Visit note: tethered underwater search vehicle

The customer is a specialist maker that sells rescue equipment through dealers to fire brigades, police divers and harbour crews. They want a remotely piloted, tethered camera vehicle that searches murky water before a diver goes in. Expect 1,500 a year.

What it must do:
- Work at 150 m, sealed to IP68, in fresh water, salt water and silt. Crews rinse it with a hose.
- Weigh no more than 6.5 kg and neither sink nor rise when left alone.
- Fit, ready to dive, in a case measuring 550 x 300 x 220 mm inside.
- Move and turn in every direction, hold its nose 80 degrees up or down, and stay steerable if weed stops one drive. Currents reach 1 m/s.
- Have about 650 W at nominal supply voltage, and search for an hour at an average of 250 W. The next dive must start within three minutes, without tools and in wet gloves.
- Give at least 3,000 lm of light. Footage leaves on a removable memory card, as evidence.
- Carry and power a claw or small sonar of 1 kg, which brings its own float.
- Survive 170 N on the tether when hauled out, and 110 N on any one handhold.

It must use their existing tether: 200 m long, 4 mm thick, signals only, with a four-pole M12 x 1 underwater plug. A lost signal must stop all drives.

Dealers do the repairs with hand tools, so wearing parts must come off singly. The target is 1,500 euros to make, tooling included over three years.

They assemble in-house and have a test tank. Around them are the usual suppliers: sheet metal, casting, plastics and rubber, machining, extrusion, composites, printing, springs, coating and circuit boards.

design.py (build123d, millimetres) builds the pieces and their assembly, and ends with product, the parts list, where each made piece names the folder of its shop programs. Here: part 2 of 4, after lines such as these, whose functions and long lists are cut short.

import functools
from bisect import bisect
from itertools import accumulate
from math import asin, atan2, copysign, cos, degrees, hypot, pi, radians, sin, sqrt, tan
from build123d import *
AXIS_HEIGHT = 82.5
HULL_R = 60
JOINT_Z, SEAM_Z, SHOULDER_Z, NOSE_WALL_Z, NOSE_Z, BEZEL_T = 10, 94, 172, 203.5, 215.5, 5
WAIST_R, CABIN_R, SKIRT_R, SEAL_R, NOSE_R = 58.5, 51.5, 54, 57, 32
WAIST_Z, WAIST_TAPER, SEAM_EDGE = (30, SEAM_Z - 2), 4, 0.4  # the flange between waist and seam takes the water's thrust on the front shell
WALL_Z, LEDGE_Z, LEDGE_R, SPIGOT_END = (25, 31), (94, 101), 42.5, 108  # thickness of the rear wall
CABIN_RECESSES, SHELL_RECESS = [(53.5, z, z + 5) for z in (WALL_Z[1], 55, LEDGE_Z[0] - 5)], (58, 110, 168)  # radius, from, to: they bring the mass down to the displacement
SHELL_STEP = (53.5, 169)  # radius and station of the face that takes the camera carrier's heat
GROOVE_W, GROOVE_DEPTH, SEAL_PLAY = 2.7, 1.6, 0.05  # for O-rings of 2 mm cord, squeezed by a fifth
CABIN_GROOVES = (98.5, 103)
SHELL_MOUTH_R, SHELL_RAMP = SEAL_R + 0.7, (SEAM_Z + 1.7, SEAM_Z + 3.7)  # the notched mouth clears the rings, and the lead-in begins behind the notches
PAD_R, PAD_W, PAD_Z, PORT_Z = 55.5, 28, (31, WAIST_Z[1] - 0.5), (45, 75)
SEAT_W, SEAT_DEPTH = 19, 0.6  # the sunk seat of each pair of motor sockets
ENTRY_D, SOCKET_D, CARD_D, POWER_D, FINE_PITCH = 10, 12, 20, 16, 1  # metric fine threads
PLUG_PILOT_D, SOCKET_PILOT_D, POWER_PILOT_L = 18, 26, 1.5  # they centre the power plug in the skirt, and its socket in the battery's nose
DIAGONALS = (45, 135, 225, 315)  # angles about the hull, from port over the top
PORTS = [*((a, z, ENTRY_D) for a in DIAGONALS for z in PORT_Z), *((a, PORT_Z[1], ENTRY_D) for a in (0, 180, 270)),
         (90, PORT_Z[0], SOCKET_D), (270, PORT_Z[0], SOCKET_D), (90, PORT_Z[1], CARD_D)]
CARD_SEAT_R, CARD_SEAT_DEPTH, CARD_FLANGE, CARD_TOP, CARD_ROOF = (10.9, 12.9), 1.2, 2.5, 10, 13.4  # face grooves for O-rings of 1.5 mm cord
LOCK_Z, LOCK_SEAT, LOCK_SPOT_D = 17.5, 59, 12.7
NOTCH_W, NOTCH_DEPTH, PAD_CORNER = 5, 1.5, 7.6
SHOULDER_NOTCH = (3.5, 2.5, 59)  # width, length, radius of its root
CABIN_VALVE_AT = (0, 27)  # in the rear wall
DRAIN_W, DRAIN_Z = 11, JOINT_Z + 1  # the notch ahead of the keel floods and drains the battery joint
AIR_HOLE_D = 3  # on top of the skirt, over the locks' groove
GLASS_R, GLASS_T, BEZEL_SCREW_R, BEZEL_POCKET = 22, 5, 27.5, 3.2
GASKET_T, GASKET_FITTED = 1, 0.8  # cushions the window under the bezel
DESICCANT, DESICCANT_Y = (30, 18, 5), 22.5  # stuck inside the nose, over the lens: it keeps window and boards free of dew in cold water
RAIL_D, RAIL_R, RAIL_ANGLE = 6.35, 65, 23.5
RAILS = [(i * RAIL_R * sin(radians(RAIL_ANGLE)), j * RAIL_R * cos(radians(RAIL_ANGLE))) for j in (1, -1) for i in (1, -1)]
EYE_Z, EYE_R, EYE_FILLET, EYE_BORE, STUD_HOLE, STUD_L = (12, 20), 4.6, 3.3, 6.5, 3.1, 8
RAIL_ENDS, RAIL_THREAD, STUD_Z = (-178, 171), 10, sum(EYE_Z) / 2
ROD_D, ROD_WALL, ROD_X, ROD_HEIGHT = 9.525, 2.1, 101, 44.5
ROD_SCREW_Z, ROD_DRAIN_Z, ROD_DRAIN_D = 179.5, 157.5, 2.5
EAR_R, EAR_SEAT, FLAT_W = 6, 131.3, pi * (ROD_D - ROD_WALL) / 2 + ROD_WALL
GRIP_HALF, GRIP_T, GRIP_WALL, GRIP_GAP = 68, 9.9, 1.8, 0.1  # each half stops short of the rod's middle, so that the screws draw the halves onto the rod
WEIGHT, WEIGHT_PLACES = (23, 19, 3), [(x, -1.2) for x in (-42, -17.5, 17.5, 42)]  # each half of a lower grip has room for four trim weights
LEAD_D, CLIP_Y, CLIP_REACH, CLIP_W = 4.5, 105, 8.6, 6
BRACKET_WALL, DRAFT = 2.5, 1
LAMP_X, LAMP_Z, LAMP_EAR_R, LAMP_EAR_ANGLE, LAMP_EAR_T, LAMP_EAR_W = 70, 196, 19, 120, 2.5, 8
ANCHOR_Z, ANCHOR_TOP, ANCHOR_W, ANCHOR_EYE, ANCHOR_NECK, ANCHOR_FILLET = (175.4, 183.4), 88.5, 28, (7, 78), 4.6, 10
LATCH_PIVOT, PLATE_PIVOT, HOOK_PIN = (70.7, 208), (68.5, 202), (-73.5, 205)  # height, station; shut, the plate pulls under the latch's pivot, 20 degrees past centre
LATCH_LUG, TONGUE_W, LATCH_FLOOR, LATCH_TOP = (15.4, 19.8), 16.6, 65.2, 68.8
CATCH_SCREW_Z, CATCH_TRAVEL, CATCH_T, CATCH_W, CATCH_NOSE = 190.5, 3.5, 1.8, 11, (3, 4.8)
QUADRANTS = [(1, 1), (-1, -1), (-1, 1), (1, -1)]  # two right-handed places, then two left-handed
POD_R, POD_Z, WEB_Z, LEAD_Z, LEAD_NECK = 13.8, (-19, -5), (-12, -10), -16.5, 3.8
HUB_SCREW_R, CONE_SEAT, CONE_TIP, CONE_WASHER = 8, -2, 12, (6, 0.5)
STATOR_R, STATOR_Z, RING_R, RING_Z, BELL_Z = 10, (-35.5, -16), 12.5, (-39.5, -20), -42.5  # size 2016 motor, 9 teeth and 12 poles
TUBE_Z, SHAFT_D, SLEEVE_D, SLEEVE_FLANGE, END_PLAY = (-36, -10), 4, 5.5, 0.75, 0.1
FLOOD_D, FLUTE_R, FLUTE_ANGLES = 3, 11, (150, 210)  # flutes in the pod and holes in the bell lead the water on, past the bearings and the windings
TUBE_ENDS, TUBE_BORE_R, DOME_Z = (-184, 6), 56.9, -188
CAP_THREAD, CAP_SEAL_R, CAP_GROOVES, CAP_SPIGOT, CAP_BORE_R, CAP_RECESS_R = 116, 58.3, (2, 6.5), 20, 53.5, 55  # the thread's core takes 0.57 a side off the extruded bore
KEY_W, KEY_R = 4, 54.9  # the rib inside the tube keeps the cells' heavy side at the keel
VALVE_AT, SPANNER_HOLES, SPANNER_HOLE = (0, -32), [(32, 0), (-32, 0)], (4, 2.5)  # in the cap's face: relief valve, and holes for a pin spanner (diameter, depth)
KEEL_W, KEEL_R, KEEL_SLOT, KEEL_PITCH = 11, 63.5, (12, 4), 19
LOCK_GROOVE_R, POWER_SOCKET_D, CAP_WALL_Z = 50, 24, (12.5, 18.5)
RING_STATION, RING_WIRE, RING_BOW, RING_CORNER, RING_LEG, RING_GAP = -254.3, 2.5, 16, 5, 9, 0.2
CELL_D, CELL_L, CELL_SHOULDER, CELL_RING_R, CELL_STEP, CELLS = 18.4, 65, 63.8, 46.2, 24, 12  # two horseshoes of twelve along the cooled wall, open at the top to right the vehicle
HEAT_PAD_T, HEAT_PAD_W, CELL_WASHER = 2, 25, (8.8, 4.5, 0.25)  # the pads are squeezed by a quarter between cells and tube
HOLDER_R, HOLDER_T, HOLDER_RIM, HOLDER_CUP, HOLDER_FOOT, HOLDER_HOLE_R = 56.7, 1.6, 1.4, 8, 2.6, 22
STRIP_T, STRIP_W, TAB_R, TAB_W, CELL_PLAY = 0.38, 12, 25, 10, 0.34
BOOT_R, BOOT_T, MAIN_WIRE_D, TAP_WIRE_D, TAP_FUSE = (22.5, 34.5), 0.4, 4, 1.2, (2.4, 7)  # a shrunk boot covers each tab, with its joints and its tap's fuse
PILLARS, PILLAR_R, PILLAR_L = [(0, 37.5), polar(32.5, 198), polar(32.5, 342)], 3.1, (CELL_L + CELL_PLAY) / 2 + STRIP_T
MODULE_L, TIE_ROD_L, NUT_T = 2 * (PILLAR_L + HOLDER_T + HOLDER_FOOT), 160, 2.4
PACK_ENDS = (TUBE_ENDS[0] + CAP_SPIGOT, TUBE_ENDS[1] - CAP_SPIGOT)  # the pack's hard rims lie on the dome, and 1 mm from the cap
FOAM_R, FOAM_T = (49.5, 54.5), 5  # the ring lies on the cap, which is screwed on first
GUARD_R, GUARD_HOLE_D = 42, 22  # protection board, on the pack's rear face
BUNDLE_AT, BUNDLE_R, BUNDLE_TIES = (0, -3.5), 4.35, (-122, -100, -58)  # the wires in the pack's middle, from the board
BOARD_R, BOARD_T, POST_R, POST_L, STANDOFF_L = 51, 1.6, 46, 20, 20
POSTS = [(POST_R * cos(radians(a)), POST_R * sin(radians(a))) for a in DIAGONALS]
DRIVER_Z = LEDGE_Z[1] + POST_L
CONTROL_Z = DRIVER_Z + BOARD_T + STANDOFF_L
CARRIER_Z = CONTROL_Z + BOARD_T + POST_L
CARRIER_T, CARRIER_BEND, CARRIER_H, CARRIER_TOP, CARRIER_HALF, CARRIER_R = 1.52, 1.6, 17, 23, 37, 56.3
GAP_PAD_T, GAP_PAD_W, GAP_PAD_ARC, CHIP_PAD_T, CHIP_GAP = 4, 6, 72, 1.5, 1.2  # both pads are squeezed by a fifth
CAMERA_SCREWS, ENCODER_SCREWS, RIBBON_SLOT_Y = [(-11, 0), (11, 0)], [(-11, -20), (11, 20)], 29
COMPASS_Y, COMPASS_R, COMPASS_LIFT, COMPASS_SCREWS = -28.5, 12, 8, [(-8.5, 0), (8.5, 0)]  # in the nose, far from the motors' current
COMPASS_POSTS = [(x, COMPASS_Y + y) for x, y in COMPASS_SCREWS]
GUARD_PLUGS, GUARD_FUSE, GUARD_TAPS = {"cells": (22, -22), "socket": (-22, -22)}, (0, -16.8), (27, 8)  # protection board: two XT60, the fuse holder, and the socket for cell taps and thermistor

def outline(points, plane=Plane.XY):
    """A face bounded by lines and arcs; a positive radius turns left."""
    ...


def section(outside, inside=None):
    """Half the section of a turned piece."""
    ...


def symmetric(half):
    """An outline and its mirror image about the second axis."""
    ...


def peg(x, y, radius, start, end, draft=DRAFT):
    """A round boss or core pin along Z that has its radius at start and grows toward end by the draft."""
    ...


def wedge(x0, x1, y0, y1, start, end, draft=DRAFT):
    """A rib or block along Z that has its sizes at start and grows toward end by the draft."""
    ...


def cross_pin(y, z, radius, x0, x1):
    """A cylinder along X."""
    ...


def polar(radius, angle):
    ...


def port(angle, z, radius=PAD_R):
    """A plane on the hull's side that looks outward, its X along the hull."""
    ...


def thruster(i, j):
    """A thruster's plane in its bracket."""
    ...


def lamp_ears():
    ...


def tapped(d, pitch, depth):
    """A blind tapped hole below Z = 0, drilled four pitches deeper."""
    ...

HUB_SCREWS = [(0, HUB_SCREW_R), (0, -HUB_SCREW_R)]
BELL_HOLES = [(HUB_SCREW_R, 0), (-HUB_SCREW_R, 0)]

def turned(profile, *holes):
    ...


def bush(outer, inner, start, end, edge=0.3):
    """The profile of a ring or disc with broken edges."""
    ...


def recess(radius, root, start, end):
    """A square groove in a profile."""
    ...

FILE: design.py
THRUST_Z, COLLAR_STATION = TUBE_Z[0] - SLEEVE_FLANGE - END_PLAY / 2, TUBE_Z[1] + SLEEVE_FLANGE + END_PLAY / 2
MOTOR_BASE = ([(3.67, TUBE_Z[0]), (3.97, TUBE_Z[0] + 0.3), (3.97, STATOR_Z[1]), (10.7, STATOR_Z[1]), (11, STATOR_Z[1] + 0.3), (11, WEB_Z[0] - 0.3), (10.7, WEB_Z[0]),
               (5, WEB_Z[0]), (5, TUBE_Z[1] - 0.3), (4.7, TUBE_Z[1])], [(SLEEVE_D / 2, z) for z in TUBE_Z])
ROTOR_BELL = ([(RING_R - 0.4, BELL_Z), (RING_R, BELL_Z + 0.4), (RING_R, RING_Z[0]), (11.67, RING_Z[0]), (11.67, -38.3), (11.37, -38), (4.5, -38), (4.5, THRUST_Z)],
              [(SHAFT_D / 2 - 0.015, z) for z in (BELL_Z, THRUST_Z)])
SHAFT_R, SHAFT_NECK_R, SET_SCREW_Z, SHAFT_END = SHAFT_D / 2, 1.6, COLLAR_STATION + 2.5, COLLAR_STATION + 5.5
MOTOR_SHAFT = ([(SHAFT_R - 0.3, BELL_Z), (SHAFT_R, BELL_Z + 0.3), *recess(SHAFT_R, SHAFT_NECK_R, SET_SCREW_Z - 1.5, SET_SCREW_Z + 1.5), (SHAFT_R, SHAFT_END - 0.3), (SHAFT_R - 0.3, SHAFT_END)],
               None)  # knurled in the bell, necked for the collar's screw


def make_motor_base():
    return turned(MOTOR_BASE, *[peg(x, y, 1.25, STATOR_Z[1], WEB_Z[0], 0) for x, y in HUB_SCREWS])  # M2.5


def make_rotor_bell():
    flood_holes = [peg(x, y, FLOOD_D / 2, BELL_Z, THRUST_Z, 0) for x, y in BELL_HOLES]
    return turned(ROTOR_BELL, *flood_holes, *[peg(x, y, 1.25, BELL_Z, THRUST_Z, 0) for x, y in HUB_SCREWS])  # M2.5


def make_motor_shaft():
    return turned(MOTOR_SHAFT)


def make_stator():
    low, high = STATOR_Z
    with BuildPart() as stator:
        add([peg(0, 0, 5.2, low + 1.5, high, 0), peg(0, 0, 11.2, high - 2.5, high, 0)])  # yoke, and the potted ring that takes the lead
        with Locations((0, 0, low + 7.8)), PolarLocations(7, 9):
            Box(4.4, 3.2, 15.6)  # windings
        with BuildSketch(Plane.XY.offset(low + 1.3)):
            Circle(STATOR_R)
            Circle(STATOR_R - 1.3, mode=Mode.SUBTRACT)
            with PolarLocations(STATOR_R, 9, 20):
                Rectangle(4, 1.4, mode=Mode.SUBTRACT)
        extrude(amount=13)
        Hole(4, 60)
    return stator.part


def make_magnet_ring():
    with BuildPart() as ring:
        revolve(section(*bush(RING_R, 11.7, *RING_Z, 0)), Axis.Z)
        with Locations((0, 0, STATOR_Z[0] + 7.8)), PolarLocations(STATOR_R + 1.15, 12):
            Box(1.5, 4.4, 14)
    return ring.part


def make_sleeve():
    return turned(([(4.75, 0), (4.75, SLEEVE_FLANGE), (SLEEVE_D / 2 + 0.015, SLEEVE_FLANGE), (SLEEVE_D / 2 + 0.015, 5.6), (SLEEVE_D / 2 - 0.2, 6)], [(SHAFT_D / 2 + 0.025, z) for z in (0, 6)]))


def make_collar():
    return turned(bush(4, SHAFT_D / 2 + 0.01, 0, 5, 0.2), cross_pin(0, 2.5, 1.25, 0, 5))


# ======== Main cabin
def grooved(radius, root, starts):
    return [p for z in starts for p in recess(radius, root, z, z + GROOVE_W)]


SPIGOT_R, FLANGE_R = SEAL_R - SEAL_PLAY, RAIL_R + EYE_R + 0.1
PLUG_PILOT_Z, SOCKET_PILOT_Z = WALL_Z[0] + POWER_PILOT_L, CAP_WALL_Z[1] - POWER_PILOT_L
HOUSING = ([(HULL_R - 0.5, JOINT_Z), (HULL_R, JOINT_Z + 0.5), (HULL_R, EYE_Z[0]), (FLANGE_R, EYE_Z[0]), (FLANGE_R, EYE_Z[1]), (HULL_R, EYE_Z[1]), (HULL_R, WAIST_Z[0] - WAIST_TAPER),
            *[(WAIST_R, z) for z in WAIST_Z], *bush(HULL_R, 0, WAIST_Z[1], SEAM_Z, SEAM_EDGE)[0],
            (SPIGOT_R, SEAM_Z), *grooved(SPIGOT_R, SEAL_R - GROOVE_DEPTH, CABIN_GROOVES), (SPIGOT_R, SPIGOT_END - 1.5), (SPIGOT_R - 0.6, SPIGOT_END)],
           [(SKIRT_R + 0.8, JOINT_Z), (SKIRT_R, JOINT_Z + 0.8), (SKIRT_R, WALL_Z[0]), (PLUG_PILOT_D / 2, WALL_Z[0]), *[(d / 2, PLUG_PILOT_Z) for d in (PLUG_PILOT_D, POWER_D)], (POWER_D / 2, WALL_Z[1]),
            *[p for groove in CABIN_RECESSES for p in recess(CABIN_R, *groove)][1:-1],
            (LEDGE_R, LEDGE_Z[0]), (LEDGE_R, LEDGE_Z[1]), (53.5, LEDGE_Z[1]), (53.5, SPIGOT_END - 0.5), (54, SPIGOT_END)])
GLASS_Z = NOSE_Z - GLASS_T
FRONT_SHELL = ([(HULL_R - 0.4, SEAM_Z), (HULL_R, SEAM_Z + 0.4), (HULL_R, SHOULDER_Z - 0.5), (HULL_R - 0.5, SHOULDER_Z), (55.5, SHOULDER_Z), (55.5, 178), (NOSE_R, 208, 31), (NOSE_R, NOSE_Z - 0.3), (NOSE_R - 0.3, NOSE_Z)],
               [(SHELL_MOUTH_R + 0.3, SEAM_Z), (SHELL_MOUTH_R, SEAM_Z + 0.5), (SHELL_MOUTH_R, SHELL_RAMP[0]), (SEAL_R, SHELL_RAMP[1]), *recess(SEAL_R, *SHELL_RECESS), (SEAL_R, SHELL_STEP[1]), SHELL_STEP, (SHELL_STEP[0], 178),
                (37, NOSE_WALL_Z, 29), (10.5, NOSE_WALL_Z), (10.5, GLASS_Z - 3.5), (GLASS_R - 3.5, GLASS_Z), (GLASS_R + 0.1, GLASS_Z),
                (GLASS_R + 0.1, NOSE_Z - GROOVE_W), (GLASS_R + GROOVE_DEPTH, NOSE_Z - GROOVE_W), (GLASS_R + GROOVE_DEPTH, NOSE_Z - 0.4), (GLASS_R + GROOVE_DEPTH + 0.2, NOSE_Z)])
BEZEL = ([(NOSE_R - 0.3, 0), (NOSE_R, 0.3), (NOSE_R, BEZEL_T - 0.6), (NOSE_R - 0.6, BEZEL_T)], [(GLASS_R + 0.2, 0), (GLASS_R + 0.2, GASKET_FITTED), (GLASS_R - 3, GASKET_FITTED), (GLASS_R - 3, 2), (GLASS_R - 1, BEZEL_T)])
BEZEL_SCREWS = [polar(BEZEL_SCREW_R, a) for a in DIAGONALS]
BEZEL_THREAD = 7.5


def eye_outline():
    """The hull's round with the four eyes for the rails."""
    with BuildSketch(mode=Mode.PRIVATE) as plan:
        Circle(HULL_R + 0.05)
        for x, y in RAILS:
            with Locations((x * (RAIL_R - 5) / RAIL_R, y * (RAIL_R - 5) / RAIL_R)):
                SlotCenterToCenter(10, 2 * EYE_R, rotation=degrees(atan2(y, x)))
        fillet(plan.vertices().filter_by(lambda v: abs(v.Y) > 40 and hypot(v.X, v.Y) < HULL_R + 1), EYE_FILLET)
    return plan.face()


def ledge_opening():
    """The cabin's mouth with the four lugs that carry the boards."""
    with BuildSketch(mode=Mode.PRIVATE) as plan:
        Circle(CABIN_R - 0.05)
        with PolarLocations(POST_R + 2.5, len(POSTS), DIAGONALS[0]):
            Circle(POST_R + 2.3 - LEDGE_R, mode=Mode.SUBTRACT)
        fillet(plan.vertices().filter_by(lambda v: abs(v.Y) > 5 and hypot(v.X, v.Y) > CABIN_R - 1), 5.5)
    return plan.face()


def pad_outline():
    with BuildSketch(mode=Mode.PRIVATE) as pad:
        length = PAD_Z[1] - PAD_Z[0]
        with Locations((PAD_W / 4, 0)):
            Rectangle(length - PAD_W / 2, PAD_W)
        fillet(pad.vertices().group_by(Axis.X)[-1], PAD_CORNER)  # it ends square at the seam's flange, with the mill's corners
        with Locations(((PAD_W - length) / 2, 0)):
            Circle(PAD_W / 2)
    return pad.face()


def make_centre_housing():
    with BuildPart() as housing:
        revolve(section(*HOUSING), Axis.Z)
        extrude(eye_outline(), amount=SPIGOT_END + 1, mode=Mode.INTERSECT)
        for angle in range(0, 360, 45):
            extrude(port(angle, sum(PAD_Z) / 2, PAD_R + SEAT_DEPTH * (angle in DIAGONALS)) * pad_outline(), amount=6, mode=Mode.SUBTRACT)
        with BuildSketch(*[port(angle, sum(PORT_Z) / 2) for angle in DIAGONALS]):
            SlotCenterToCenter(PORT_Z[1] - PORT_Z[0], SEAT_W)
        extrude(amount=2, mode=Mode.SUBTRACT)
        add([peg(*CABIN_VALVE_AT, ENTRY_D / 2, *WALL_Z, 0), port(90, LOCK_Z, HULL_R) * peg(0, 0, AIR_HOLE_D / 2, 1, -7, 0)], mode=Mode.SUBTRACT)
        add([port(angle, z) * peg(0, 0, d / 2, 1, -7, 0) for angle, z, d in PORTS], mode=Mode.SUBTRACT)
        with BuildSketch(port(90, PORT_Z[1])):
            Circle(CARD_SEAT_R[1])
            Circle(CARD_SEAT_R[0], mode=Mode.SUBTRACT)
        extrude(amount=-CARD_SEAT_DEPTH, mode=Mode.SUBTRACT)
        extrude(Pos(0, 0, LEDGE_Z[0]) * ledge_opening(), amount=LEDGE_Z[1] - LEDGE_Z[0], mode=Mode.SUBTRACT)
        for angle in (0, 180):
            add([port(angle, LOCK_Z, LOCK_SEAT) * hole for hole in (peg(0, 0, LOCK_SPOT_D / 2, 0, 3, 0), peg(0, 0, ENTRY_D / 2, 1, -7, 0))], mode=Mode.SUBTRACT)
        with BuildSketch(port(270, JOINT_Z, SKIRT_R - 1)):
            SlotCenterToCenter(2 * (DRAIN_Z - JOINT_Z), DRAIN_W)
        extrude(amount=HULL_R - SKIRT_R + 2, mode=Mode.SUBTRACT)
        add([peg(x, y, EYE_BORE / 2, *EYE_Z, 0) for x, y in RAILS] + [peg(x, y, 1.5, *LEDGE_Z, 0) for x, y in POSTS], mode=Mode.SUBTRACT)
        add([Plane((x, y, STUD_Z), z_dir=(0, y, 0)) * peg(0, 0, STUD_HOLE / 2, 0, EYE_R + 1, 0) for x, y in RAILS], mode=Mode.SUBTRACT)
    return housing.part


def make_front_shell():
    width, length, root = SHOULDER_NOTCH
    with BuildPart() as shell:
        revolve(section(*FRONT_SHELL), Axis.Z)
        with Locations((0, 0, SEAM_Z)), PolarLocations(HULL_R, 4):
            Box(10, NOTCH_W, 2 * NOTCH_DEPTH, mode=Mode.SUBTRACT)  # notches to pry it off
        with BuildSketch(*[port(angle, SHOULDER_Z + width - length, root) for angle in (90, 270)]):
            SlotOverall(2 * width, width)
        extrude(amount=HULL_R - root, mode=Mode.SUBTRACT)
        add([Pos(x, y, NOSE_Z) * tapped(3, 0.5, BEZEL_THREAD) for x, y in BEZEL_SCREWS], mode=Mode.SUBTRACT)
    return shell.part


def make_bezel():
    return turned(BEZEL, *[hole for x, y in BEZEL_SCREWS for hole in (peg(x, y, 1.7, 0, BEZEL_T, 0), peg(x, y, 3, BEZEL_T - BEZEL_POCKET, BEZEL_T, 0))])


def make_desiccant():
    with BuildPart() as sachet:
        with BuildSketch():
            RectangleRounded(*DESICCANT[:2], 2)
        extrude(amount=-DESICCANT[2])
    return sachet.part


def make_camera_carrier():
    t, inner, outer = CARRIER_T, CARRIER_BEND, CARRIER_BEND + CARRIER_T
    x, h = CARRIER_TOP, CARRIER_H
    half = [(x - outer, h - t), (x - t, h - outer, -inner), (x - t, outer), (x + inner, 0, outer), (HULL_R, 0), (HULL_R, t), (x + inner, t), (x, outer, -inner), (x, h - outer), (x - outer, h, outer)]
    with BuildPart() as carrier:
        extrude(outline(symmetric(half), Plane.XZ), amount=CARRIER_HALF, both=True)
        add(peg(0, 0, CARRIER_R, -1, h + 1, 0), mode=Mode.INTERSECT)  # the feet reach under the front shell's step
        with BuildSketch():
            with Locations(*POSTS):
                Circle(1.8)
            with Locations(*CAMERA_SCREWS, *ENCODER_SCREWS, *COMPASS_POSTS):
                Circle(1.2)
            with Locations((0, RIBBON_SLOT_Y)):
                SlotOverall(20, 5)
        extrude(amount=h, mode=Mode.SUBTRACT)
    return carrier.part


def make_gap_pad():
    with BuildPart() as pad:
        with BuildSketch():
            SlotArc(Edge.make_circle(CARRIER_R - GAP_PAD_W / 2, start_angle=-GAP_PAD_ARC / 2, end_angle=GAP_PAD_ARC / 2), GAP_PAD_W)
        extrude(amount=GAP_PAD_T, dir=(0, 0, 1))
    return pad.part


def make_chip_pad():
    with BuildPart() as pad:
        Box(15, 15, CHIP_PAD_T)
    return pad.part


def make_camera():
    with BuildPart() as camera:
        add([wedge(-15, 15, -15, 15, 4, 5.2, 0), wedge(-9, 9, -9, 9, 5.2, 11, 0), *[peg(x, y, 2.2, 0, 4, 0) for x, y in CAMERA_SCREWS]])
        revolve(section([(7.5, 11), (7.5, 17), (6, 17), (6, 21), (8.8, 23), (8.8, 27.5), (6.5, 27.5), (6.5, 26.8), (0, 28.6, 13)]), Axis.Z)  # lens in its M12 mount
        add([peg(x, y, 1, 0, 4.6, 0) for x, y in CAMERA_SCREWS], mode=Mode.SUBTRACT)
    return camera.part


def make_video_encoder():
    with BuildPart() as encoder:
        add([wedge(-18, 18, -24, 24, -4, -5.2, 0), wedge(-8, 8, -8, 8, -4, -CHIP_GAP, 0), *[peg(x, y, 2.2, 0, -4, 0) for x, y in ENCODER_SCREWS]])
        add([peg(x, y, 1, 0, -4.6, 0) for x, y in ENCODER_SCREWS], mode=Mode.SUBTRACT)
    return encoder.part


def round_board(radius, holes):
    with BuildPart() as board:
        with BuildSketch():
            Circle(radius)
            for d, places in holes.items():
                with Locations(*places):
                    Circle(d / 2, mode=Mode.SUBTRACT)
        extrude(amount=BOARD_T)
    return board.part


def make_driver_board():
    return round_board(BOARD_R, {3.2: POSTS})


def make_control_board():
    return round_board(BOARD_R, {3.2: POSTS})


def make_protection_board():
    return round_board(GUARD_R, {3.2: PILLARS, 2.4: [GUARD_FUSE], GUARD_HOLE_D: [(0, 0)]})


def make_compass_board():
    return round_board(COMPASS_R, {2.2: COMPASS_SCREWS})


def fitting(outside, inside=None, *hexagons):
    """A bought round fitting with hexagons (across flats, from, to)."""
    with BuildPart() as piece:
        revolve(section(outside), Axis.Z)
        for flats, start, end in hexagons:
            with BuildSketch(Plane.XY.offset(start)):
                RegularPolygon(flats / 2, 6, major_radius=False)
            extrude(amount=end - start)
        if inside:
            revolve(section(inside), Axis.Z, mode=Mode.SUBTRACT)
    return piece.part


def make_spacer(length):
    return fitting([(1.2, -6), (1.5, -5.7), (1.5, 0)], [(1.5, length - 7), (1.5, length)], (5, 0, length))


ENTRY_L, ENTRY_NOSE, PLUG_TOP = (-7, 22), (5, 12), 50


def make_lead_socket():
    return fitting([(ENTRY_D / 2, ENTRY_L[0]), (ENTRY_D / 2, ENTRY_NOSE[1] - 0.5)], [(3.3, z) for z in ENTRY_NOSE], (15, 0, ENTRY_NOSE[0]))


def make_lead_plug():
    return fitting([(6, ENTRY_NOSE[0]), (6, 15), (4.5, 15), (4.2, ENTRY_L[1])], [(ENTRY_D / 2, z) for z in ENTRY_NOSE], (13, 7, 14))


def make_socket():
    return fitting([(SOCKET_D / 2, -8), (SOCKET_D / 2, 12)], [(4, 5), (4, 12)], (16, 0, 3))


def make_tether_plug():
    with BuildPart() as plug:
        add(fitting([(7.4, 3), (7.4, 19), (5.5, 19), (5.5, 23), (7.8, 23), (7.8, 44), (4.5, 46), (3.5, PLUG_TOP)], [(SOCKET_D / 2, 3), (SOCKET_D / 2, 13)], (16, 11, 18)))
        with Locations((0, 0, 45)), PolarLocations(7, 4, 45):
            Box(4, 2.5, 5, mode=Mode.SUBTRACT)  # slots in its shoulder
    return plug.part


def make_socket_cap():
    with BuildPart() as cap:
        add(fitting([(7.5, 3), (7.5, 15), (6.5, 16)], [(SOCKET_D / 2, 3), (SOCKET_D / 2, 13)]))
        with Locations((0, 0, 11)), PolarLocations(7.9, 16):
            Cylinder(0.8, 12, mode=Mode.SUBTRACT)  # flutes
    return cap.part


def make_depth_sensor():
    with BuildPart() as sensor:
        add(fitting([(ENTRY_D / 2, -8), (ENTRY_D / 2, 0), (6.5, 0), (6.5, 8)], [(1.6, 5), (1.6, 8)], (15, 0, 5)))
        with Locations((0, 0, 8)), PolarLocations(4, 6):
            Hole(0.9, 2.5)  # its perforated guard
    return sensor.part


# The nose locates the battery, so plug and socket have more play than it has. The socket's well takes the 1.5 cm3 of air that the plug drives in, at 0.35 bar and 9 N
POWER_BORE_R, POWER_PLAY, POWER_PIN_R, POWER_PIN_Z, POWER_WELL_Z, POWER_MOUTH_Z = 9, 0.2, 5.3, (10, 16), -9.5, 22
POWER_GROOVES, POWER_SOCKET_END, POWER_PLUG_END = (13.2, 17.2), -13, 34


def make_power_plug():
    land, (tip, pin_top), head, pilot = POWER_BORE_R - POWER_PLAY, POWER_PIN_Z, POWER_MOUTH_Z + 0.5, PLUG_PILOT_D / 2 - 0.015
    return fitting([(land - 0.7, tip), (land, tip + 1), *grooved(land, POWER_BORE_R - GROOVE_DEPTH, POWER_GROOVES), (land, head), (pilot, head), (pilot, PLUG_PILOT_Z - 0.2),
                    (POWER_D / 2, PLUG_PILOT_Z - 0.2), (POWER_D / 2, POWER_PLUG_END)], [(POWER_PIN_R + POWER_PLAY, z) for z in (tip, pin_top + 1.5)], (22, head, WALL_Z[0]))


def make_power_socket():
    """Screwed in from the wet side, so that the water presses its head onto its seal and the thread stays dry."""
    (dry, wet), (low, high), pilot, stem = CAP_WALL_Z, POWER_PIN_Z, SOCKET_PILOT_D / 2 - 0.015, 3
    return fitting([(11, POWER_SOCKET_END), (11, dry), (POWER_SOCKET_D / 2, dry), (POWER_SOCKET_D / 2, SOCKET_PILOT_Z + 0.2), (pilot, SOCKET_PILOT_Z + 0.2), (pilot, wet)],
                   [(0, high), (POWER_PIN_R - 0.6, high), (POWER_PIN_R, high - 1), (POWER_PIN_R, low), (stem, low - 1), (stem, POWER_WELL_Z), (POWER_BORE_R, POWER_WELL_Z),
                    (POWER_BORE_R, POWER_MOUTH_Z - 1.6), (POWER_BORE_R + 0.6, POWER_MOUTH_Z)], (30, wet, POWER_MOUTH_Z))


def make_relief_valve():
    return fitting([(4, -14), (4, -8), (ENTRY_D / 2, -8), (ENTRY_D / 2, 0)], [(0, 2.5), (3.5, 2.5), (3.5, 1), (4.5, 1), (4.5, 3)], (15, 0, 3))


RELIEF = 0.7  # depth of a fine thread's relief
KNURL_PITCH, KNURL_DEPTH = 1.2, 0.25
CARD_R, CARD_STEP, CARD_THREAD_Z = CARD_D / 2, CARD_FLANGE + 1, CARD_FLANGE + 2.6
CARD_SLOT = (3.5, 1.5)  # width and depth, for the key that tightens the neck
CARD_NECK = ([(CARD_R - RELIEF, -6), (CARD_R, RELIEF - 6), (CARD_R, -1.6), (CARD_R - RELIEF, -1.6), (CARD_R - RELIEF, 0), (13.5, 0), (13.5, CARD_FLANGE), (CARD_SEAT_R[0], CARD_FLANGE),
              (CARD_SEAT_R[0], CARD_STEP), (CARD_R - RELIEF, CARD_STEP), (CARD_R - RELIEF, CARD_THREAD_Z), (CARD_R, CARD_THREAD_Z), (CARD_R, CARD_TOP - RELIEF), (CARD_R - RELIEF, CARD_TOP)],
             [(7.5, -6), (7.5, CARD_TOP - 0.5), (8, CARD_TOP)])
CARD_CAP = ([(13.6, CARD_FLANGE), (14, CARD_FLANGE + 0.4), (14, 15), (13.4, 15.6)],
            [(CARD_SEAT_R[1], CARD_FLANGE), (CARD_SEAT_R[1], CARD_FLANGE + CARD_SEAT_DEPTH), (CARD_R, CARD_FLANGE + CARD_SEAT_DEPTH), (CARD_R, 10.4), (CARD_R + 0.2, 10.4), (CARD_R + 0.2, CARD_ROOF), (0, CARD_ROOF), (0, 15.6)])


def make_card_neck():
    return turned(CARD_NECK, wedge(-CARD_D, CARD_D, -CARD_SLOT[0] / 2, CARD_SLOT[0] / 2, CARD_TOP - CARD_SLOT[1], CARD_TOP, 0))


def knurled(profile, corner):
    """A turned piece with a straight knurl on the face that begins at that corner of its outside."""
    (radius, low), (_, high) = profile[0][corner:corner + 2]
    with BuildPart() as piece:
        revolve(section(*profile), Axis.Z)
        with BuildSketch(Plane.XY.offset(low - 0.5)), PolarLocations(radius, round(2 * pi * radius / KNURL_PITCH)):
            RegularPolygon(KNURL_DEPTH, 4)
        extrude(amount=high - low + 1, mode=Mode.SUBTRACT)
    return piece.part


def make_card_cap():
    return knurled(CARD_CAP, 1)


def make_card_plug():
    return turned(([(7.2, 6.5), (7.8, 7.3), (7.8, CARD_TOP), (8.8, CARD_TOP), (8.7, CARD_ROOF)], [(0, 6.5), (0, 8), (5.8, 8), (6, CARD_ROOF)]))


# ======== Battery locks: Z is the distance from the hull's axis
LOCK_TIP, LOCK_LIFT, LOCK_PIN_Z, LOCK_END, LOCK_REST, LOCK_SLOT_W = 51, 5, 73.3, 77, 0.8, 2.2
LOCK_RAMP = 30  # of the battery's nose and the plungers' tips, to the hull's axis: pushed home by hand, the battery lifts the plungers, wet or dry

LOCK_SPRING, LOCK_PIN_D = (58.5, 69.5), 2
LOCK_BARREL = ([(4.3, 54.2), (5, 54.9), (5, LOCK_SEAT - 1.6), (4.35, LOCK_SEAT - 1.6), (4.35, LOCK_SEAT), (6, LOCK_SEAT), (6, LOCK_END - 0.4), (5.6, LOCK_END)],
               [(3.4, 54.2), (3.4, LOCK_SPRING[1]), (2, LOCK_SPRING[1]), (2, LOCK_END)])
LOCK_PLUNGER = ([(0.8, LOCK_TIP), (2.4, LOCK_TIP + 1.6 * tan(radians(LOCK_RAMP))), (2.4, 54.6), (3.25, 54.6), (3.25, LOCK_SPRING[0]), (2.35, LOCK_SPRING[0]), (2.35, LOCK_SPRING[1] - LOCK_LIFT), (1.88, LOCK_SPRING[1] - LOCK_LIFT),
                 (1.88, 77.5), (1.15, 77.5), (1.15, 78.6), (1.5, 78.6), (1.5, 83.1), (1.1, 83.5)], None)  # it runs flooded, with 0.12 to 0.15 a side for salt and silt
LOCK_KNOB = ([(4.5, 77.5), (4.5, 79), (7, 80), (7, 83.5), (6.5, 84)], [(1.5, 77.5), (1.5, 84)])


def make_lock_barrel():
    w = LOCK_SLOT_W / 2
    return turned(LOCK_BARREL, wedge(-7, 7, -w, w, LOCK_PIN_Z - LOCK_PIN_D / 2, LOCK_END, 0), wedge(-w, w, -7, 7, LOCK_END - LOCK_REST, LOCK_END, 0))  # deep seat locks, shallow seat releases


def make_lock_plunger():
    return turned(LOCK_PLUNGER, cross_pin(0, LOCK_PIN_Z, LOCK_PIN_D / 2, -3, 3))


def make_lock_knob():
    return knurled(LOCK_KNOB, 2)


LOCK_SPRING_D, LOCK_WIRE = 6.1, 0.55


def make_lock_spring():
    return turned(bush(LOCK_SPRING_D / 2, LOCK_SPRING_D / 2 - LOCK_WIRE, 0, LOCK_SPRING[1] - LOCK_SPRING[0], 0))


# ======== Battery cabin
CAP_R = CAP_THREAD / 2
CAP_PLUG = [(CAP_SEAL_R - SEAL_PLAY, 0), *grooved(CAP_SEAL_R - SEAL_PLAY, CAP_SEAL_R - GROOVE_DEPTH, CAP_GROOVES), (CAP_SEAL_R - SEAL_PLAY, 11),
            (CAP_R - RELIEF, 11), (CAP_R - RELIEF, 13.7), (CAP_R, 13.7), (CAP_R, CAP_SPIGOT - RELIEF), (CAP_R - RELIEF, CAP_SPIGOT)]  # by depth into the tube
TUBE_MOUTH = [(CAP_SEAL_R + 0.5, 0), (CAP_SEAL_R, 1.4), (CAP_SEAL_R, 12.5), (CAP_R, 12.5), (CAP_R, 20.5), (CAP_R + 0.2, 20.5), (CAP_R + 0.2, 23.5),
              (CAP_R - 0.5, 23.5), (KEY_R - 0.5, 28.7)]  # the cone leads the pack's heat pads in
BATTERY_TUBE = ([(HULL_R, z) for z in TUBE_ENDS], [(r, TUBE_ENDS[0] + s) for r, s in TUBE_MOUTH] + [(r, TUBE_ENDS[1] - s) for r, s in TUBE_MOUTH[::-1]])
CAP_NOSE_R, CAP_RAMP_Z, LIP_NOTCH_D = SKIRT_R - 0.08, (20.5, 24.5), 7
CAP_TIP_R = CAP_NOSE_R - (CAP_RAMP_Z[1] - CAP_RAMP_Z[0]) * tan(radians(LOCK_RAMP))
LIP_NOTCHES = [polar(CAP_NOSE_R - 0.8 + LIP_NOTCH_D / 2, 360 * k / 7) for k in range(7)]  # they let the air out of the nose's dish, and only one can meet a lock
BATTERY_CAP = ([*[(r, TUBE_ENDS[1] - s) for r, s in CAP_PLUG[::-1]], (HULL_R - 0.4, TUBE_ENDS[1]), (HULL_R, TUBE_ENDS[1] + 0.4), (HULL_R, JOINT_Z - 0.4), (HULL_R - 0.4, JOINT_Z), (CAP_NOSE_R, JOINT_Z),
                (CAP_NOSE_R, LOCK_Z - 2.7), (LOCK_GROOVE_R, LOCK_Z - 2.7), (LOCK_GROOVE_R, LOCK_Z + 2.6), (CAP_NOSE_R, LOCK_Z + 2.6), (CAP_NOSE_R, CAP_RAMP_Z[0]), (CAP_TIP_R, CAP_RAMP_Z[1])],
               [(FOAM_R[0], PACK_ENDS[1]), (FOAM_R[0], PACK_ENDS[1] + 2), (CAP_RECESS_R, PACK_ENDS[1] + 2), (CAP_RECESS_R, 4), (52, 4), (52, 7.5), (FOAM_R[0], 7.5), (FOAM_R[0], 10), (47, CAP_WALL_Z[0]),
                (POWER_SOCKET_D / 2, CAP_WALL_Z[0]), *[(d / 2, SOCKET_PILOT_Z) for d in (POWER_SOCKET_D, SOCKET_PILOT_D)], (SOCKET_PILOT_D / 2, CAP_WALL_Z[1]), (46.5, CAP_WALL_Z[1]), (48, CAP_RAMP_Z[1])])
DOME_BOSS_R, DOME_END, DOME_WALL, DOME_FLATS = 9, -252.5, 1.6, (15, 4.4)  # wall, and the spanner flats on the boss (across, high)
KEEPER_T, KEEPER_GROOVE, KEEPER_SEAT, KEEPER_THREAD, KEEPER_SCREWS = 6, 3.6, 3.3, 5.6, [(0, 5.3), (0, -5.3)]
RING_KEEPER = bush(DOME_BOSS_R, 0, 0, KEEPER_T, 0.4)
DOME_STEPS = [(CAP_RECESS_R, DOME_Z - 18), (56.6, DOME_Z - 13), (57.7, DOME_Z - 8), (CAP_RECESS_R, DOME_Z + 1), (CAP_BORE_R, PACK_ENDS[0] - 2)]  # radius, from: its recess follows the wall
BATTERY_DOME = ([(DOME_BOSS_R - 0.4, DOME_END), (DOME_BOSS_R, DOME_END + 0.4), (DOME_BOSS_R, DOME_Z - sqrt(HULL_R ** 2 - DOME_BOSS_R ** 2)), (HULL_R, DOME_Z, HULL_R),
                 (HULL_R, TUBE_ENDS[0] - 0.4), (HULL_R - 0.4, TUBE_ENDS[0]), *[(r, TUBE_ENDS[0] + s) for r, s in CAP_PLUG]],
                [(0, DOME_END), *[(r, DOME_Z - sqrt((HULL_R - DOME_WALL) ** 2 - 21 ** 2)) for r in (0, 21)],
                 (CAP_BORE_R, DOME_Z - sqrt((HULL_R - DOME_WALL) ** 2 - CAP_BORE_R ** 2), HULL_R - DOME_WALL),
                 *[(r, z) for (before, _), (after, z) in zip([(CAP_BORE_R, 0)] + DOME_STEPS, DOME_STEPS) for r in (before, after)], (CAP_BORE_R, PACK_ENDS[0])])
KEEL_SLOTS = [sum(TUBE_ENDS) / 2 + k * KEEL_PITCH for k in range(-4, 5)]
KEEL_SLOT_FLOOR = HULL_R + 1


def tube_outline():
    """The extruded section, with the keel that guides the battery in."""
    root = -sqrt(HULL_R ** 2 - KEEL_W ** 2 / 4)
    return outline([(KEEL_W / 2, root), (HULL_R, 0, HULL_R), (-HULL_R, 0, HULL_R), (-KEEL_W / 2, root, HULL_R), (-KEEL_W / 2, 1 - KEEL_R), (1 - KEEL_W / 2, -KEEL_R, 1),
                    (KEEL_W / 2 - 1, -KEEL_R), (KEEL_W / 2, 1 - KEEL_R, 1)], Plane.XY.offset(TUBE_ENDS[0]))


def tube_bore():
    """The extruded bore, with its key."""
    with BuildSketch(mode=Mode.PRIVATE) as bore:
        Circle(TUBE_BORE_R)
        with Locations((0, KEY_R)):
            RectangleRounded(KEY_W, HULL_R - KEY_R - 1, 0.6, align=(Align.CENTER, Align.MIN), mode=Mode.SUBTRACT)
    return bore.face()


def make_battery_tube():
    with BuildPart() as tube:
        extrude(tube_outline(), amount=TUBE_ENDS[1] - TUBE_ENDS[0])
        extrude(tube_bore(), amount=-TUBE_ENDS[0], both=True, mode=Mode.SUBTRACT)
        revolve(section(BATTERY_TUBE[1]), Axis.Z, mode=Mode.SUBTRACT)
        with BuildSketch(*[port(270, z, KEEL_SLOT_FLOOR) for z in KEEL_SLOTS]):
            SlotOverall(*KEEL_SLOT)
        extrude(amount=5, mode=Mode.SUBTRACT)
    return tube.part


def make_battery_cap():
    wet = CAP_WALL_Z[1]
    return turned(BATTERY_CAP, peg(*VALVE_AT, ENTRY_D / 2, *CAP_WALL_Z, 0), *[peg(x, y, SPANNER_HOLE[0] / 2, wet - SPANNER_HOLE[1], wet, 0) for x, y in SPANNER_HOLES],
                  *[peg(x, y, LIP_NOTCH_D / 2, LOCK_Z, WALL_Z[0], 0) for x, y in LIP_NOTCHES])


def make_battery_dome():
    return turned(BATTERY_DOME, *[Plane((x, y, DOME_END), z_dir=(0, 0, -1)) * tapped(2.5, 0.45, KEEPER_THREAD) for x, y in KEEPER_SCREWS],
                  *[Rot(0, 0, a) * wedge(DOME_FLATS[0] / 2, 12, -12, 12, DOME_END, DOME_END + DOME_FLATS[1], 0) for a in (0, 180)])


def make_ring_keeper():
    return turned(RING_KEEPER, wedge(-10, 10, -KEEPER_GROOVE / 2, KEEPER_GROOVE / 2, 0, KEEPER_GROOVE, 0),
                  *[hole for x, y in KEEPER_SCREWS for hole in (peg(x, y, 1.4, 0, KEEPER_T, 0), peg(x, y, 2.4, KEEPER_SEAT, KEEPER_T, 0))])


def make_pull_ring():
    """A wire D-ring whose straight bar lies under the keeper; it hangs toward -Y."""
    x, y = RING_BOW - RING_CORNER, -RING_CORNER - RING_LEG
    with BuildPart() as ring:
        with BuildLine() as path:
            Line((RING_GAP, 0), (x, 0))
            RadiusArc((x, 0), (RING_BOW, -RING_CORNER), RING_CORNER)
            Line((RING_BOW, -RING_CORNER), (RING_BOW, y))
            RadiusArc((RING_BOW, y), (0, y - RING_BOW), RING_BOW)
            mirror(about=Plane.YZ)
        with BuildSketch(Plane.YZ.offset(RING_GAP)):
            Circle(RING_WIRE / 2)
        sweep(path=path.wire())
    return ring.part


CELL_ANGLES = [270 + CELL_STEP * (k - (CELLS - 1) / 2) for k in range(CELLS)]
TAB_ANGLES = [CELL_ANGLES[k] + CELL_STEP / 2 for k in (1, 3, 7, 9)]


def make_cell_holder():
    """Its floor lies below Z = 0, the cups above. Its pillars meet those of the layer's other holder; its rim and feet meet the next layer's."""
    foot, bore = -HOLDER_T - HOLDER_FOOT, HOLDER_R - HOLDER_RIM
    with BuildPart() as holder:
        add([peg(*polar(CELL_RING_R, a), CELL_D / 2 + 1.5, HOLDER_CUP, 0) for a in CELL_ANGLES])
        add(peg(0, 0, HOLDER_R - 0.5, 0, HOLDER_CUP, 0), mode=Mode.INTERSECT)
        revolve(section([(HOLDER_R - 0.05, foot), (HOLDER_R, -HOLDER_T), (HOLDER_R - 0.1, HOLDER_CUP)],
                        [(bore + 0.05, foot), (bore, -HOLDER_T), (HOLDER_HOLE_R, -HOLDER_T), (HOLDER_HOLE_R, 0), (bore, 0), (bore + 0.1, HOLDER_CUP)]), Axis.Z)
        add([wedge(-KEY_W / 2 - 0.3, KEY_W / 2 + 0.3, KEY_R - 0.3, HULL_R, -HOLDER_T, z) for z in (foot - 1, HOLDER_CUP + 1)], mode=Mode.SUBTRACT)  # notch for the tube's key
        add([peg(*polar(CELL_RING_R, a), CELL_D / 2 + 0.1, 0, HOLDER_CUP + 1, 0.6) for a in CELL_ANGLES], mode=Mode.SUBTRACT)
        add(peg(0, 0, CELL_RING_R + STRIP_W / 2 + 0.3, 0, HOLDER_CUP + 1).cut(peg(0, 0, CELL_RING_R - STRIP_W / 2 - 0.3, 0, HOLDER_CUP + 1, -DRAFT)), mode=Mode.SUBTRACT)  # way for the strips
        add([Rot(0, 0, a) * wedge(HOLDER_HOLE_R - 2, CELL_RING_R - STRIP_W / 2, -TAB_W / 2 - 0.8, TAB_W / 2 + 0.8, -BOOT_T, HOLDER_CUP + 1) for a in TAB_ANGLES], mode=Mode.SUBTRACT)  # and beds for their tabs
        add([peg(*polar(CELL_RING_R, a), 4, -HOLDER_T, 0, 0) for a in CELL_ANGLES], mode=Mode.SUBTRACT)  # the strips are welded through these
        add([post for x, y in PILLARS for post in (peg(x, y, PILLAR_R, PILLAR_L, 0, 0.6), peg(x, y, PILLAR_R + 0.4, foot, -HOLDER_T))])
        add([peg(x, y, 1.65, PILLAR_L, foot, 0.6) for x, y in PILLARS], mode=Mode.SUBTRACT)  # for the tie rods
    return holder.part


def strip(cells):
    """Joins so many neighbouring cells; the first lies on X."""
    with BuildPart() as link:
        with BuildSketch():
            SlotArc(Edge.make_circle(CELL_RING_R, start_angle=0, end_angle=CELL_STEP * (cells - 1)), STRIP_W)
            with PolarLocations((TAB_R + CELL_RING_R) / 2, 1, CELL_STEP * (cells - 1) / 2):
                Rectangle(CELL_RING_R - TAB_R, TAB_W)  # the tab for a wire
        extrude(amount=STRIP_T, dir=(0, 0, 1))
    return link.part


def make_end_strip():
    return strip(4)


def make_series_strip():
    return strip(8)


def make_boot(height):
    """Lies along X on a tab, and over what is soldered to its upper face."""
    with BuildPart() as boot:
        with BuildSketch(Plane.YZ.offset(BOOT_R[0])) as wall:
            for grow, mode in ((BOOT_T, Mode.ADD), (0, Mode.SUBTRACT)):
                half, top, corner = TAB_W / 2 + grow, STRIP_T + height + grow, 2 + grow
                add(outline(symmetric([(half, -grow), (half, top - corner), (half - corner, top, corner)])), mode=mode)
        extrude(wall.sketch, amount=BOOT_R[1] - BOOT_R[0], dir=(1, 0, 0))
    return boot.part


def make_foam_ring():
    return turned(bush(FOAM_R[1], FOAM_R[0], -FOAM_T / 2, FOAM_T / 2, 0))


def make_heat_pad():
    """A straight strip, drawn as it lies in the tube."""
    with BuildPart() as pad:
        revolve(section(*bush(TUBE_BORE_R, TUBE_BORE_R - HEAT_PAD_T, -HEAT_PAD_W / 2, HEAT_PAD_W / 2, 0)), Axis.Z, CELL_STEP * (CELLS - 0.5))
    return pad.part


def make_cable_tie():
    with BuildPart() as tie:
        revolve(section(*bush(BUNDLE_R + 1, BUNDLE_R, -1.25, 1.25, 0)), Axis.Z)
        with Locations((0, BUNDLE_R + 2.2)):
            Box(4.5, 3.6, 4.5)
    return tie.part


def make_cell():
    r = CELL_D / 2
    return turned(([(r - 0.4, 0), (r, 0.5), (r, CELL_SHOULDER - 0.5), (r - 0.4, CELL_SHOULDER), (3.3, CELL_SHOULDER), (3.3, CELL_L)], None))


def make_thermistor():
    """Lies against a cell that stands on Z."""
    with BuildPart() as sensor:
        add(wedge(-CELL_D / 2 - 2, -CELL_D / 2 + 1, -2, 2, -4, 4, 0))
        Hole(CELL_D / 2 + 0.02, 5)
    return sensor.part


# ======== Lamps: Z = 0 at the face of the ears
LAMP_R, LAMP_BACK, LAMP_FLOOR, LAMP_GLASS_Z, LAMP_FRONT, LAMP_THREAD, LAMP_GLASS_R, LED_T = 14, -8, -1, 5.5, 8.5, 26, 10, 1.6
LAMP_FLANGE_R, THERMAL_PAD_T, LED_Z = LAMP_EAR_R + LAMP_EAR_W / 2 + 0.2, 1, LAMP_FLOOR + 0.75  # the reflector presses the LED into a soft thermal pad
POTTING_D, POTTING_Z = 8, LAMP_BACK + 4  # the water presses the resin round the lead onto this step
CORE_D, CORE_X, CORE_HOLE_D, CORE_SLOT = 1, 6.3, 2.4, (2.8, 1.5)  # the lead's two cores run out along a slot in the floor (width, depth), and up through pad and LED board
LAMP_BODY = ([(LAMP_R - 1.5, LAMP_BACK), (LAMP_R, LAMP_BACK + 1.5), (LAMP_R, -LAMP_EAR_T), (LAMP_FLANGE_R, -LAMP_EAR_T), (LAMP_FLANGE_R, 0), (13 - RELIEF, 0), (13 - RELIEF, 1.6), (13, 1.6),
              (13, LAMP_FRONT - 0.6), (12.4, LAMP_FRONT)],
             [(POTTING_D / 2, LAMP_BACK), (POTTING_D / 2, POTTING_Z), (LEAD_D / 2 + 0.05, POTTING_Z), (LEAD_D / 2 + 0.05, LAMP_FLOOR), (9, LAMP_FLOOR), (9, LAMP_GLASS_Z),
              (LAMP_GLASS_R + 0.1, LAMP_GLASS_Z), (LAMP_GLASS_R + 0.1, LAMP_FRONT - 2), (LAMP_GLASS_R + 1.2, LAMP_FRONT - 2), (LAMP_GLASS_R + 1.2, LAMP_FRONT)])  # inside
LAMP_BEZEL = ([(14.3, 0.3), (14.6, 0.6), (14.6, LAMP_FRONT + 0.8), (14.1, LAMP_FRONT + 1.3)], [(13, 0.3), (13, LAMP_FRONT - 1.6), (13.2, LAMP_FRONT - 1.6), (13.2, LAMP_FRONT), (9.2, LAMP_FRONT), (9.2, LAMP_FRONT + 0.5), (10, LAMP_FRONT + 1.3)])
LED_FACE, JOINT_ROOM = LED_Z + LED_T, 1.9  # the reflector stands on the LED board's rim and bridges the solder joints
REFLECTOR = ([(8.9, LED_FACE), (8.8, LAMP_GLASS_Z)], [(7.8, LED_FACE), (7.7, LED_FACE + JOINT_ROOM), (4.9, LED_FACE + JOINT_ROOM), (4.95, LED_FACE + JOINT_ROOM + 0.6), (7.9, LAMP_GLASS_Z)])


def lamp_outline():
    with BuildSketch(mode=Mode.PRIVATE) as plan:
        Circle(LAMP_R + 0.6)
        for x, y in lamp_ears():
            SlotCenterPoint((x / 2, y / 2), (x, y), LAMP_EAR_W)
        fillet(plan.vertices().filter_by(lambda v: abs(v.Y) > 5 and hypot(v.X, v.Y) < LAMP_R + 1), EYE_FILLET)
    return plan.face()


def make_lamp_body():
    with BuildPart() as body:
        revolve(section(*LAMP_BODY), Axis.Z)
        extrude(lamp_outline(), amount=20, both=True, mode=Mode.INTERSECT)
        with Locations(*lamp_ears()):
            Hole(1.6)
        with BuildSketch(Plane.XY.offset(LAMP_FLOOR)):
            SlotCenterToCenter(2 * CORE_X, CORE_SLOT[0])
        extrude(amount=-CORE_SLOT[1], mode=Mode.SUBTRACT)
    return body.part


def make_lamp_bezel():
    return turned(LAMP_BEZEL)


def make_reflector():
    return turned(REFLECTOR)


def make_led():
    with BuildPart() as led:
        add([peg(0, 0, 8.8, 0, LED_T, 0), wedge(-3.3, 3.3, -3.3, 3.3, LED_T, LED_T + 1, 0)])
        with GridLocations(2 * CORE_X, 0, 2, 1):
            Hole(CORE_HOLE_D / 2)
    return led.part


def make_thermal_pad():
    return turned(bush(8.8, 0, 0, THERMAL_PAD_T, 0), *[peg(x, 0, CORE_HOLE_D / 2, 0, THERMAL_PAD_T, 0) for x in (CORE_X, -CORE_X)])


# ======== Tether and standard parts
TETHER_D, STRAND_PITCH, TIED_RUN, TETHER_TIES = 4, 4.1, (151, 165), (154, 162)  # the loop's two strands lie side by side along the run, under two ties
TETHER_TIE_BORE = 3.5  # squeezes the tether's soft jacket by an eighth


def make_tether_tie():
    """Drawn tight round both strands of the tether's loop, which run along Z."""
    with BuildPart() as tie:
        with BuildSketch():
            SlotCenterToCenter(STRAND_PITCH, TETHER_TIE_BORE + 2.4)
            SlotCenterToCenter(STRAND_PITCH, TETHER_TIE_BORE, mode=Mode.SUBTRACT)
        extrude(amount=1.8, both=True)
        with Locations((0, TETHER_TIE_BORE / 2 + 2.8)):
            Box(6, 4.4, 6)
    return tie.part


def make_o_ring(bore, cord):
    with BuildPart() as ring:
        Torus((bore + cord) / 2, cord / 2)
    return ring.part


def make_screw(d, length, head_d, head_h, key=0, crown=0.0, point=0.12):
    """A screw with a hexagon socket of size key, or else a cross recess; crown is the rounded share of its head."""
    r, top = head_d / 2, head_h
    head = [(r, 0), (r, top * (1 - crown)), (0.55 * r, top, 1.2 * r)] if crown else [(r, 0), (r, 0.9 * top), (0.9 * r, top)] if top else []
    with BuildPart() as screw:
        revolve(section([(max(0.5 - point, 0.1) * d, -length), (d / 2, point * d - length), (d / 2, 0), *head]), Axis.Z)
        with BuildSketch(Plane.XY.offset(top)):
            if key:
                RegularPolygon(key / 2, 6, major_radius=False)
            else:
                Rectangle(r, 0.22 * d)
                Rectangle(0.22 * d, r)
        extrude(amount=-0.55 * (top or d), mode=Mode.SUBTRACT)
    return screw.part


def make_cone_screw():
    d, t = CONE_WASHER
    with BuildPart() as screw:
        add([Pos(0, 0, t) * make_screw(2.5, 14, 4.5, 2.5, key=2), peg(0, 0, d / 2, 0, t, 0)])
    return screw.part


def make_grooved_pin(d, length, start, end):
    """A solid pin about its middle; the ridges beside its grooves stand proud from start to end."""
    r, half = d / 2, length / 2
    return turned(([(r - 0.2, -half), (r, 0.2 - half), (r, start), (r + 0.02, start + 0.3), (r + 0.02, end - 0.3), (r, end), (r, half - 0.2), (r - 0.2, half)], None))


def make_nut(d, flats, length):
    return fitting([(flats / 2 - 0.1, z) for z in (0, length)], [(d / 2, z) for z in (0, length)], (flats, 0, length))


if __name__ == "__main__":
    HULL = Plane((0, 0, AXIS_HEIGHT), x_dir=(-1, 0, 0), z_dir=(0, 1, 0)).location
    STERN = HULL * Rot(0, 180, 0)
    OVER = Rot(0, 180, 0)
    FORE, AFT, UP, DOWN = (0, 1, 0), (0, -1, 0), (0, 0, 1), (0, 0, -1)

    def at(place, x=0, y=0, z=0):
        return tuple((place * Pos(x, y, z)).position)

    def way(place, x=0, y=0, z=1):
        return tuple(((place * Pos(x, y, z)).position - place.position).normalized())

    def names(piece, count, first=0):
        return [f"{piece}-{first * count + k + 1}" for k in range(count)]

    def lift(z):
        return Pos(0, 0, z)

    # thrusters 1 to 4 are right-handed, 5 to 8 left-handed; in each four, two at the bow come first
    corners = [(end, i, j) for pair in (QUADRANTS[:2], QUADRANTS[2:]) for end in (HULL, STERN) for i, j in pair]
    thrusters = [end * thruster(i, j).location for end, i, j in corners]
    sides = [(1, 1), (1, -1), (-1, 1), (-1, -1)]
    rods = [Pos(i * ROD_X, 0, AXIS_HEIGHT + j * ROD_HEIGHT) for i, j in sides]
    grips = {s: [rod * Plane((0, 0, 0), x_dir=(0, s * i * j, 0), z_dir=(s * i, 0, 0)).location * lift(GRIP_GAP) for rod, (i, j) in zip(rods, sides)] for s in (1, -1)}
    floats = grips[1] + grips[-1][::2]  # the inner halves of the lower grips take the trim weights
    weights = [grip * Pos(*place, GRIP_T - GRIP_WALL) for grip in grips[-1][1::2] for place in WEIGHT_PLACES[1:3]]
    clips = [rod * Plane((0, s * CLIP_Y, 0), x_dir=(-i, 0, 0) if s > 0 else (-i, 0, -j), z_dir=FORE).location for rod, (i, j) in zip(rods, sides) for s in (1, -1)]
    ears = [Plane((i * EAR_SEAT, s * ROD_SCREW_Z, AXIS_HEIGHT + j * ROD_HEIGHT), z_dir=(i, 0, 0)).location for s in (1, -1) for i, j in sides]
    *entries, sensor, tether, accessory, card = [HULL * port(angle, z).location for angle, z, _ in PORTS]
    locks = [HULL * port(angle, LOCK_Z, 0).location for angle in (0, 180)]
    lamps = [HULL * Rot(0, 0, angle) * Pos(LAMP_X, 0, LAMP_Z) for angle in (0, 180)]
    posts = [HULL * Pos(x, y) for x, y in POSTS]
    deck = HULL * lift(CARRIER_Z + CARRIER_H)
    compass = deck * Pos(0, COMPASS_Y, COMPASS_LIFT)
    pack_front = PACK_ENDS[0] + 2 * MODULE_L
    layers = [HULL * lift(pack_front - (k + 0.5) * MODULE_L) for k in (0, 1)]
    holders = [layer * side * lift(-PILLAR_L) for layer in layers for side in (OVER, Rot())]
    strips = [layer * lift(z) for layer in layers for z in (CELL_L / 2, -CELL_L / 2 - STRIP_T)]
    end_strips = [s * Rot(0, 0, CELL_ANGLES[8 * (k % 2)]) for k, s in enumerate(strips)]
    series_strips = [s * Rot(0, 0, CELL_ANGLES[4 - 4 * (k % 2)]) for k, s in enumerate(strips)]
    end_tabs, series_tabs = [[s * Rot(0, 0, CELL_STEP * (count - 1) / 2) * (Rot() if k % 2 else lift(STRIP_T) * Rot(180, 0, 0)) for k, s in enumerate(links)]
                             for links, count in ((end_strips, 4), (series_strips, 8))]  # X outward, Z toward the cells
    fuses = [tab * Pos(TAB_R + 2, y, STRIP_T + TAP_FUSE[0] / 2) * Rot(0, 90, 0) for tab, y in [*((tab, 0) for tab in series_tabs), (end_tabs[2], -3.4)]]
    cells = [layer * Pos(*polar(CELL_RING_R, a)) * (OVER if k // 4 == 1 else Rot()) * lift(-CELL_L / 2) for layer in layers for k, a in enumerate(CELL_ANGLES)]
    thermistor = cells[1] * Rot(0, 0, CELL_ANGLES[1]) * lift(CELL_L / 2)
    guard = HULL * lift(PACK_ENDS[0] - NUT_T) * OVER
    catch = STERN * Plane((0, LATCH_TOP, CATCH_SCREW_Z), x_dir=(0, 0, 1), z_dir=(0, 1, 0)).location
    latch_axis, plate_axis, hook_axis = [STERN * Pos(0, *pivot) * Rot(0, 90, 0) for pivot in (LATCH_PIVOT, PLATE_PIVOT, HOOK_PIN)]
    keeper = HULL * lift(DOME_END) * OVER
    tether_ties = [STERN * Pos(0, ANCHOR_EYE[1], z) for z in TETHER_TIES]
    sleeves = [t * end for t in thrusters for end in (lift(TUBE_Z[0] - SLEEVE_FLANGE), lift(TUBE_Z[1] + SLEEVE_FLANGE) * OVER)]
    seals = [end + s * (z + GROOVE_W / 2) for end, s in ((TUBE_ENDS[1], -1), (TUBE_ENDS[0], 1)) for z in CAP_GROOVES]

    def copies(piece, places):
        return [place * piece for place in places]

    def pan_m3(length):
        return make_screw(3, length, 5.6, 2.4, crown=0.55)

    def tapping(d, length):
        return make_screw(d, length, 1.9 * d, 0.83 * d, crown=0.45, point=0.5)

    assembly = Compound(children=[
        HULL * make_centre_housing(),  # Centre housing-1
        HULL * make_front_shell(),  # Front shell-1
        *copies(make_o_ring(110, 2), [HULL * lift(z + GROOVE_W / 2) for z in CABIN_GROOVES]),  # Cabin O-ring
        HULL * lift(GLASS_Z) * turned(bush(GLASS_R, 0, 0, GLASS_T)),  # Window-1
        HULL * lift(NOSE_Z - GROOVE_W / 2) * make_o_ring(44, 2),  # Window O-ring-1
        HULL * lift(NOSE_Z + GASKET_FITTED / 2) * turned(bush(GLASS_R, GLASS_R - 3, -GASKET_T / 2, GASKET_T / 2, 0)),  # Window gasket-1
        HULL * lift(NOSE_Z) * make_bezel(),  # Bezel-1
        *copies(pan_m3(8), [HULL * Pos(x, y, NOSE_Z + BEZEL_T - BEZEL_POCKET) for x, y in BEZEL_SCREWS]),  # Bezel screw
        HULL * Pos(0, DESICCANT_Y, NOSE_WALL_Z) * make_desiccant(),  # Desiccant-1
        *copies(make_lead_socket(), entries),  # Lead socket
        *copies(make_lead_plug(), entries),  # Lead plug
        sensor * make_depth_sensor(),  # Depth sensor-1
        *copies(make_socket(), [tether, accessory]),  # Socket
        tether * make_tether_plug(),  # Tether plug-1
        accessory * make_socket_cap(),  # Socket cap-1
        card * make_card_neck(),  # Card neck-1
        *copies(make_o_ring(22, 1.5), [card * lift(z) for z in (-CARD_SEAT_DEPTH / 2, CARD_FLANGE + CARD_SEAT_DEPTH / 2)]),  # Card O-ring
        card * turned(bush(7.45, 0, -10, 5), wedge(-5.7, 5.7, -0.6, 0.6, -9, 5, 0)),  # Card reader-1
        card * make_card_plug(),  # Card plug-1
        card * make_card_cap(),  # Card cap-1
        HULL * make_power_plug(),  # Power plug-1
        *copies(make_o_ring(14, 2), [HULL * lift(z + GROOVE_W / 2) for z in POWER_GROOVES]),  # Power O-ring
        *copies(make_lock_barrel(), locks),  # Lock barrel
        *copies(make_lock_plunger(), locks),  # Lock plunger
        *copies(make_lock_spring(), [lock * lift(LOCK_SPRING[0]) for lock in locks]),  # Lock spring
        *copies(make_grooved_pin(LOCK_PIN_D, 12, -1.9, 1.9), [lock * lift(LOCK_PIN_Z) * Rot(0, 90, 0) for lock in locks]),  # Lock pin
        *copies(make_lock_knob(), locks),  # Lock knob
        *copies(make_spacer(POST_L), [post * lift(z) for z in (LEDGE_Z[1], CONTROL_Z + BOARD_T) for post in posts]),  # Post
        HULL * lift(DRIVER_Z) * make_driver_board(),  # Driver board-1
        *copies(make_spacer(STANDOFF_L), [post * lift(DRIVER_Z + BOARD_T) for post in posts]),  # Standoff
        HULL * lift(CONTROL_Z) * make_control_board(),  # Control board-1
        HULL * lift(CARRIER_Z) * make_camera_carrier(),  # Camera carrier-1
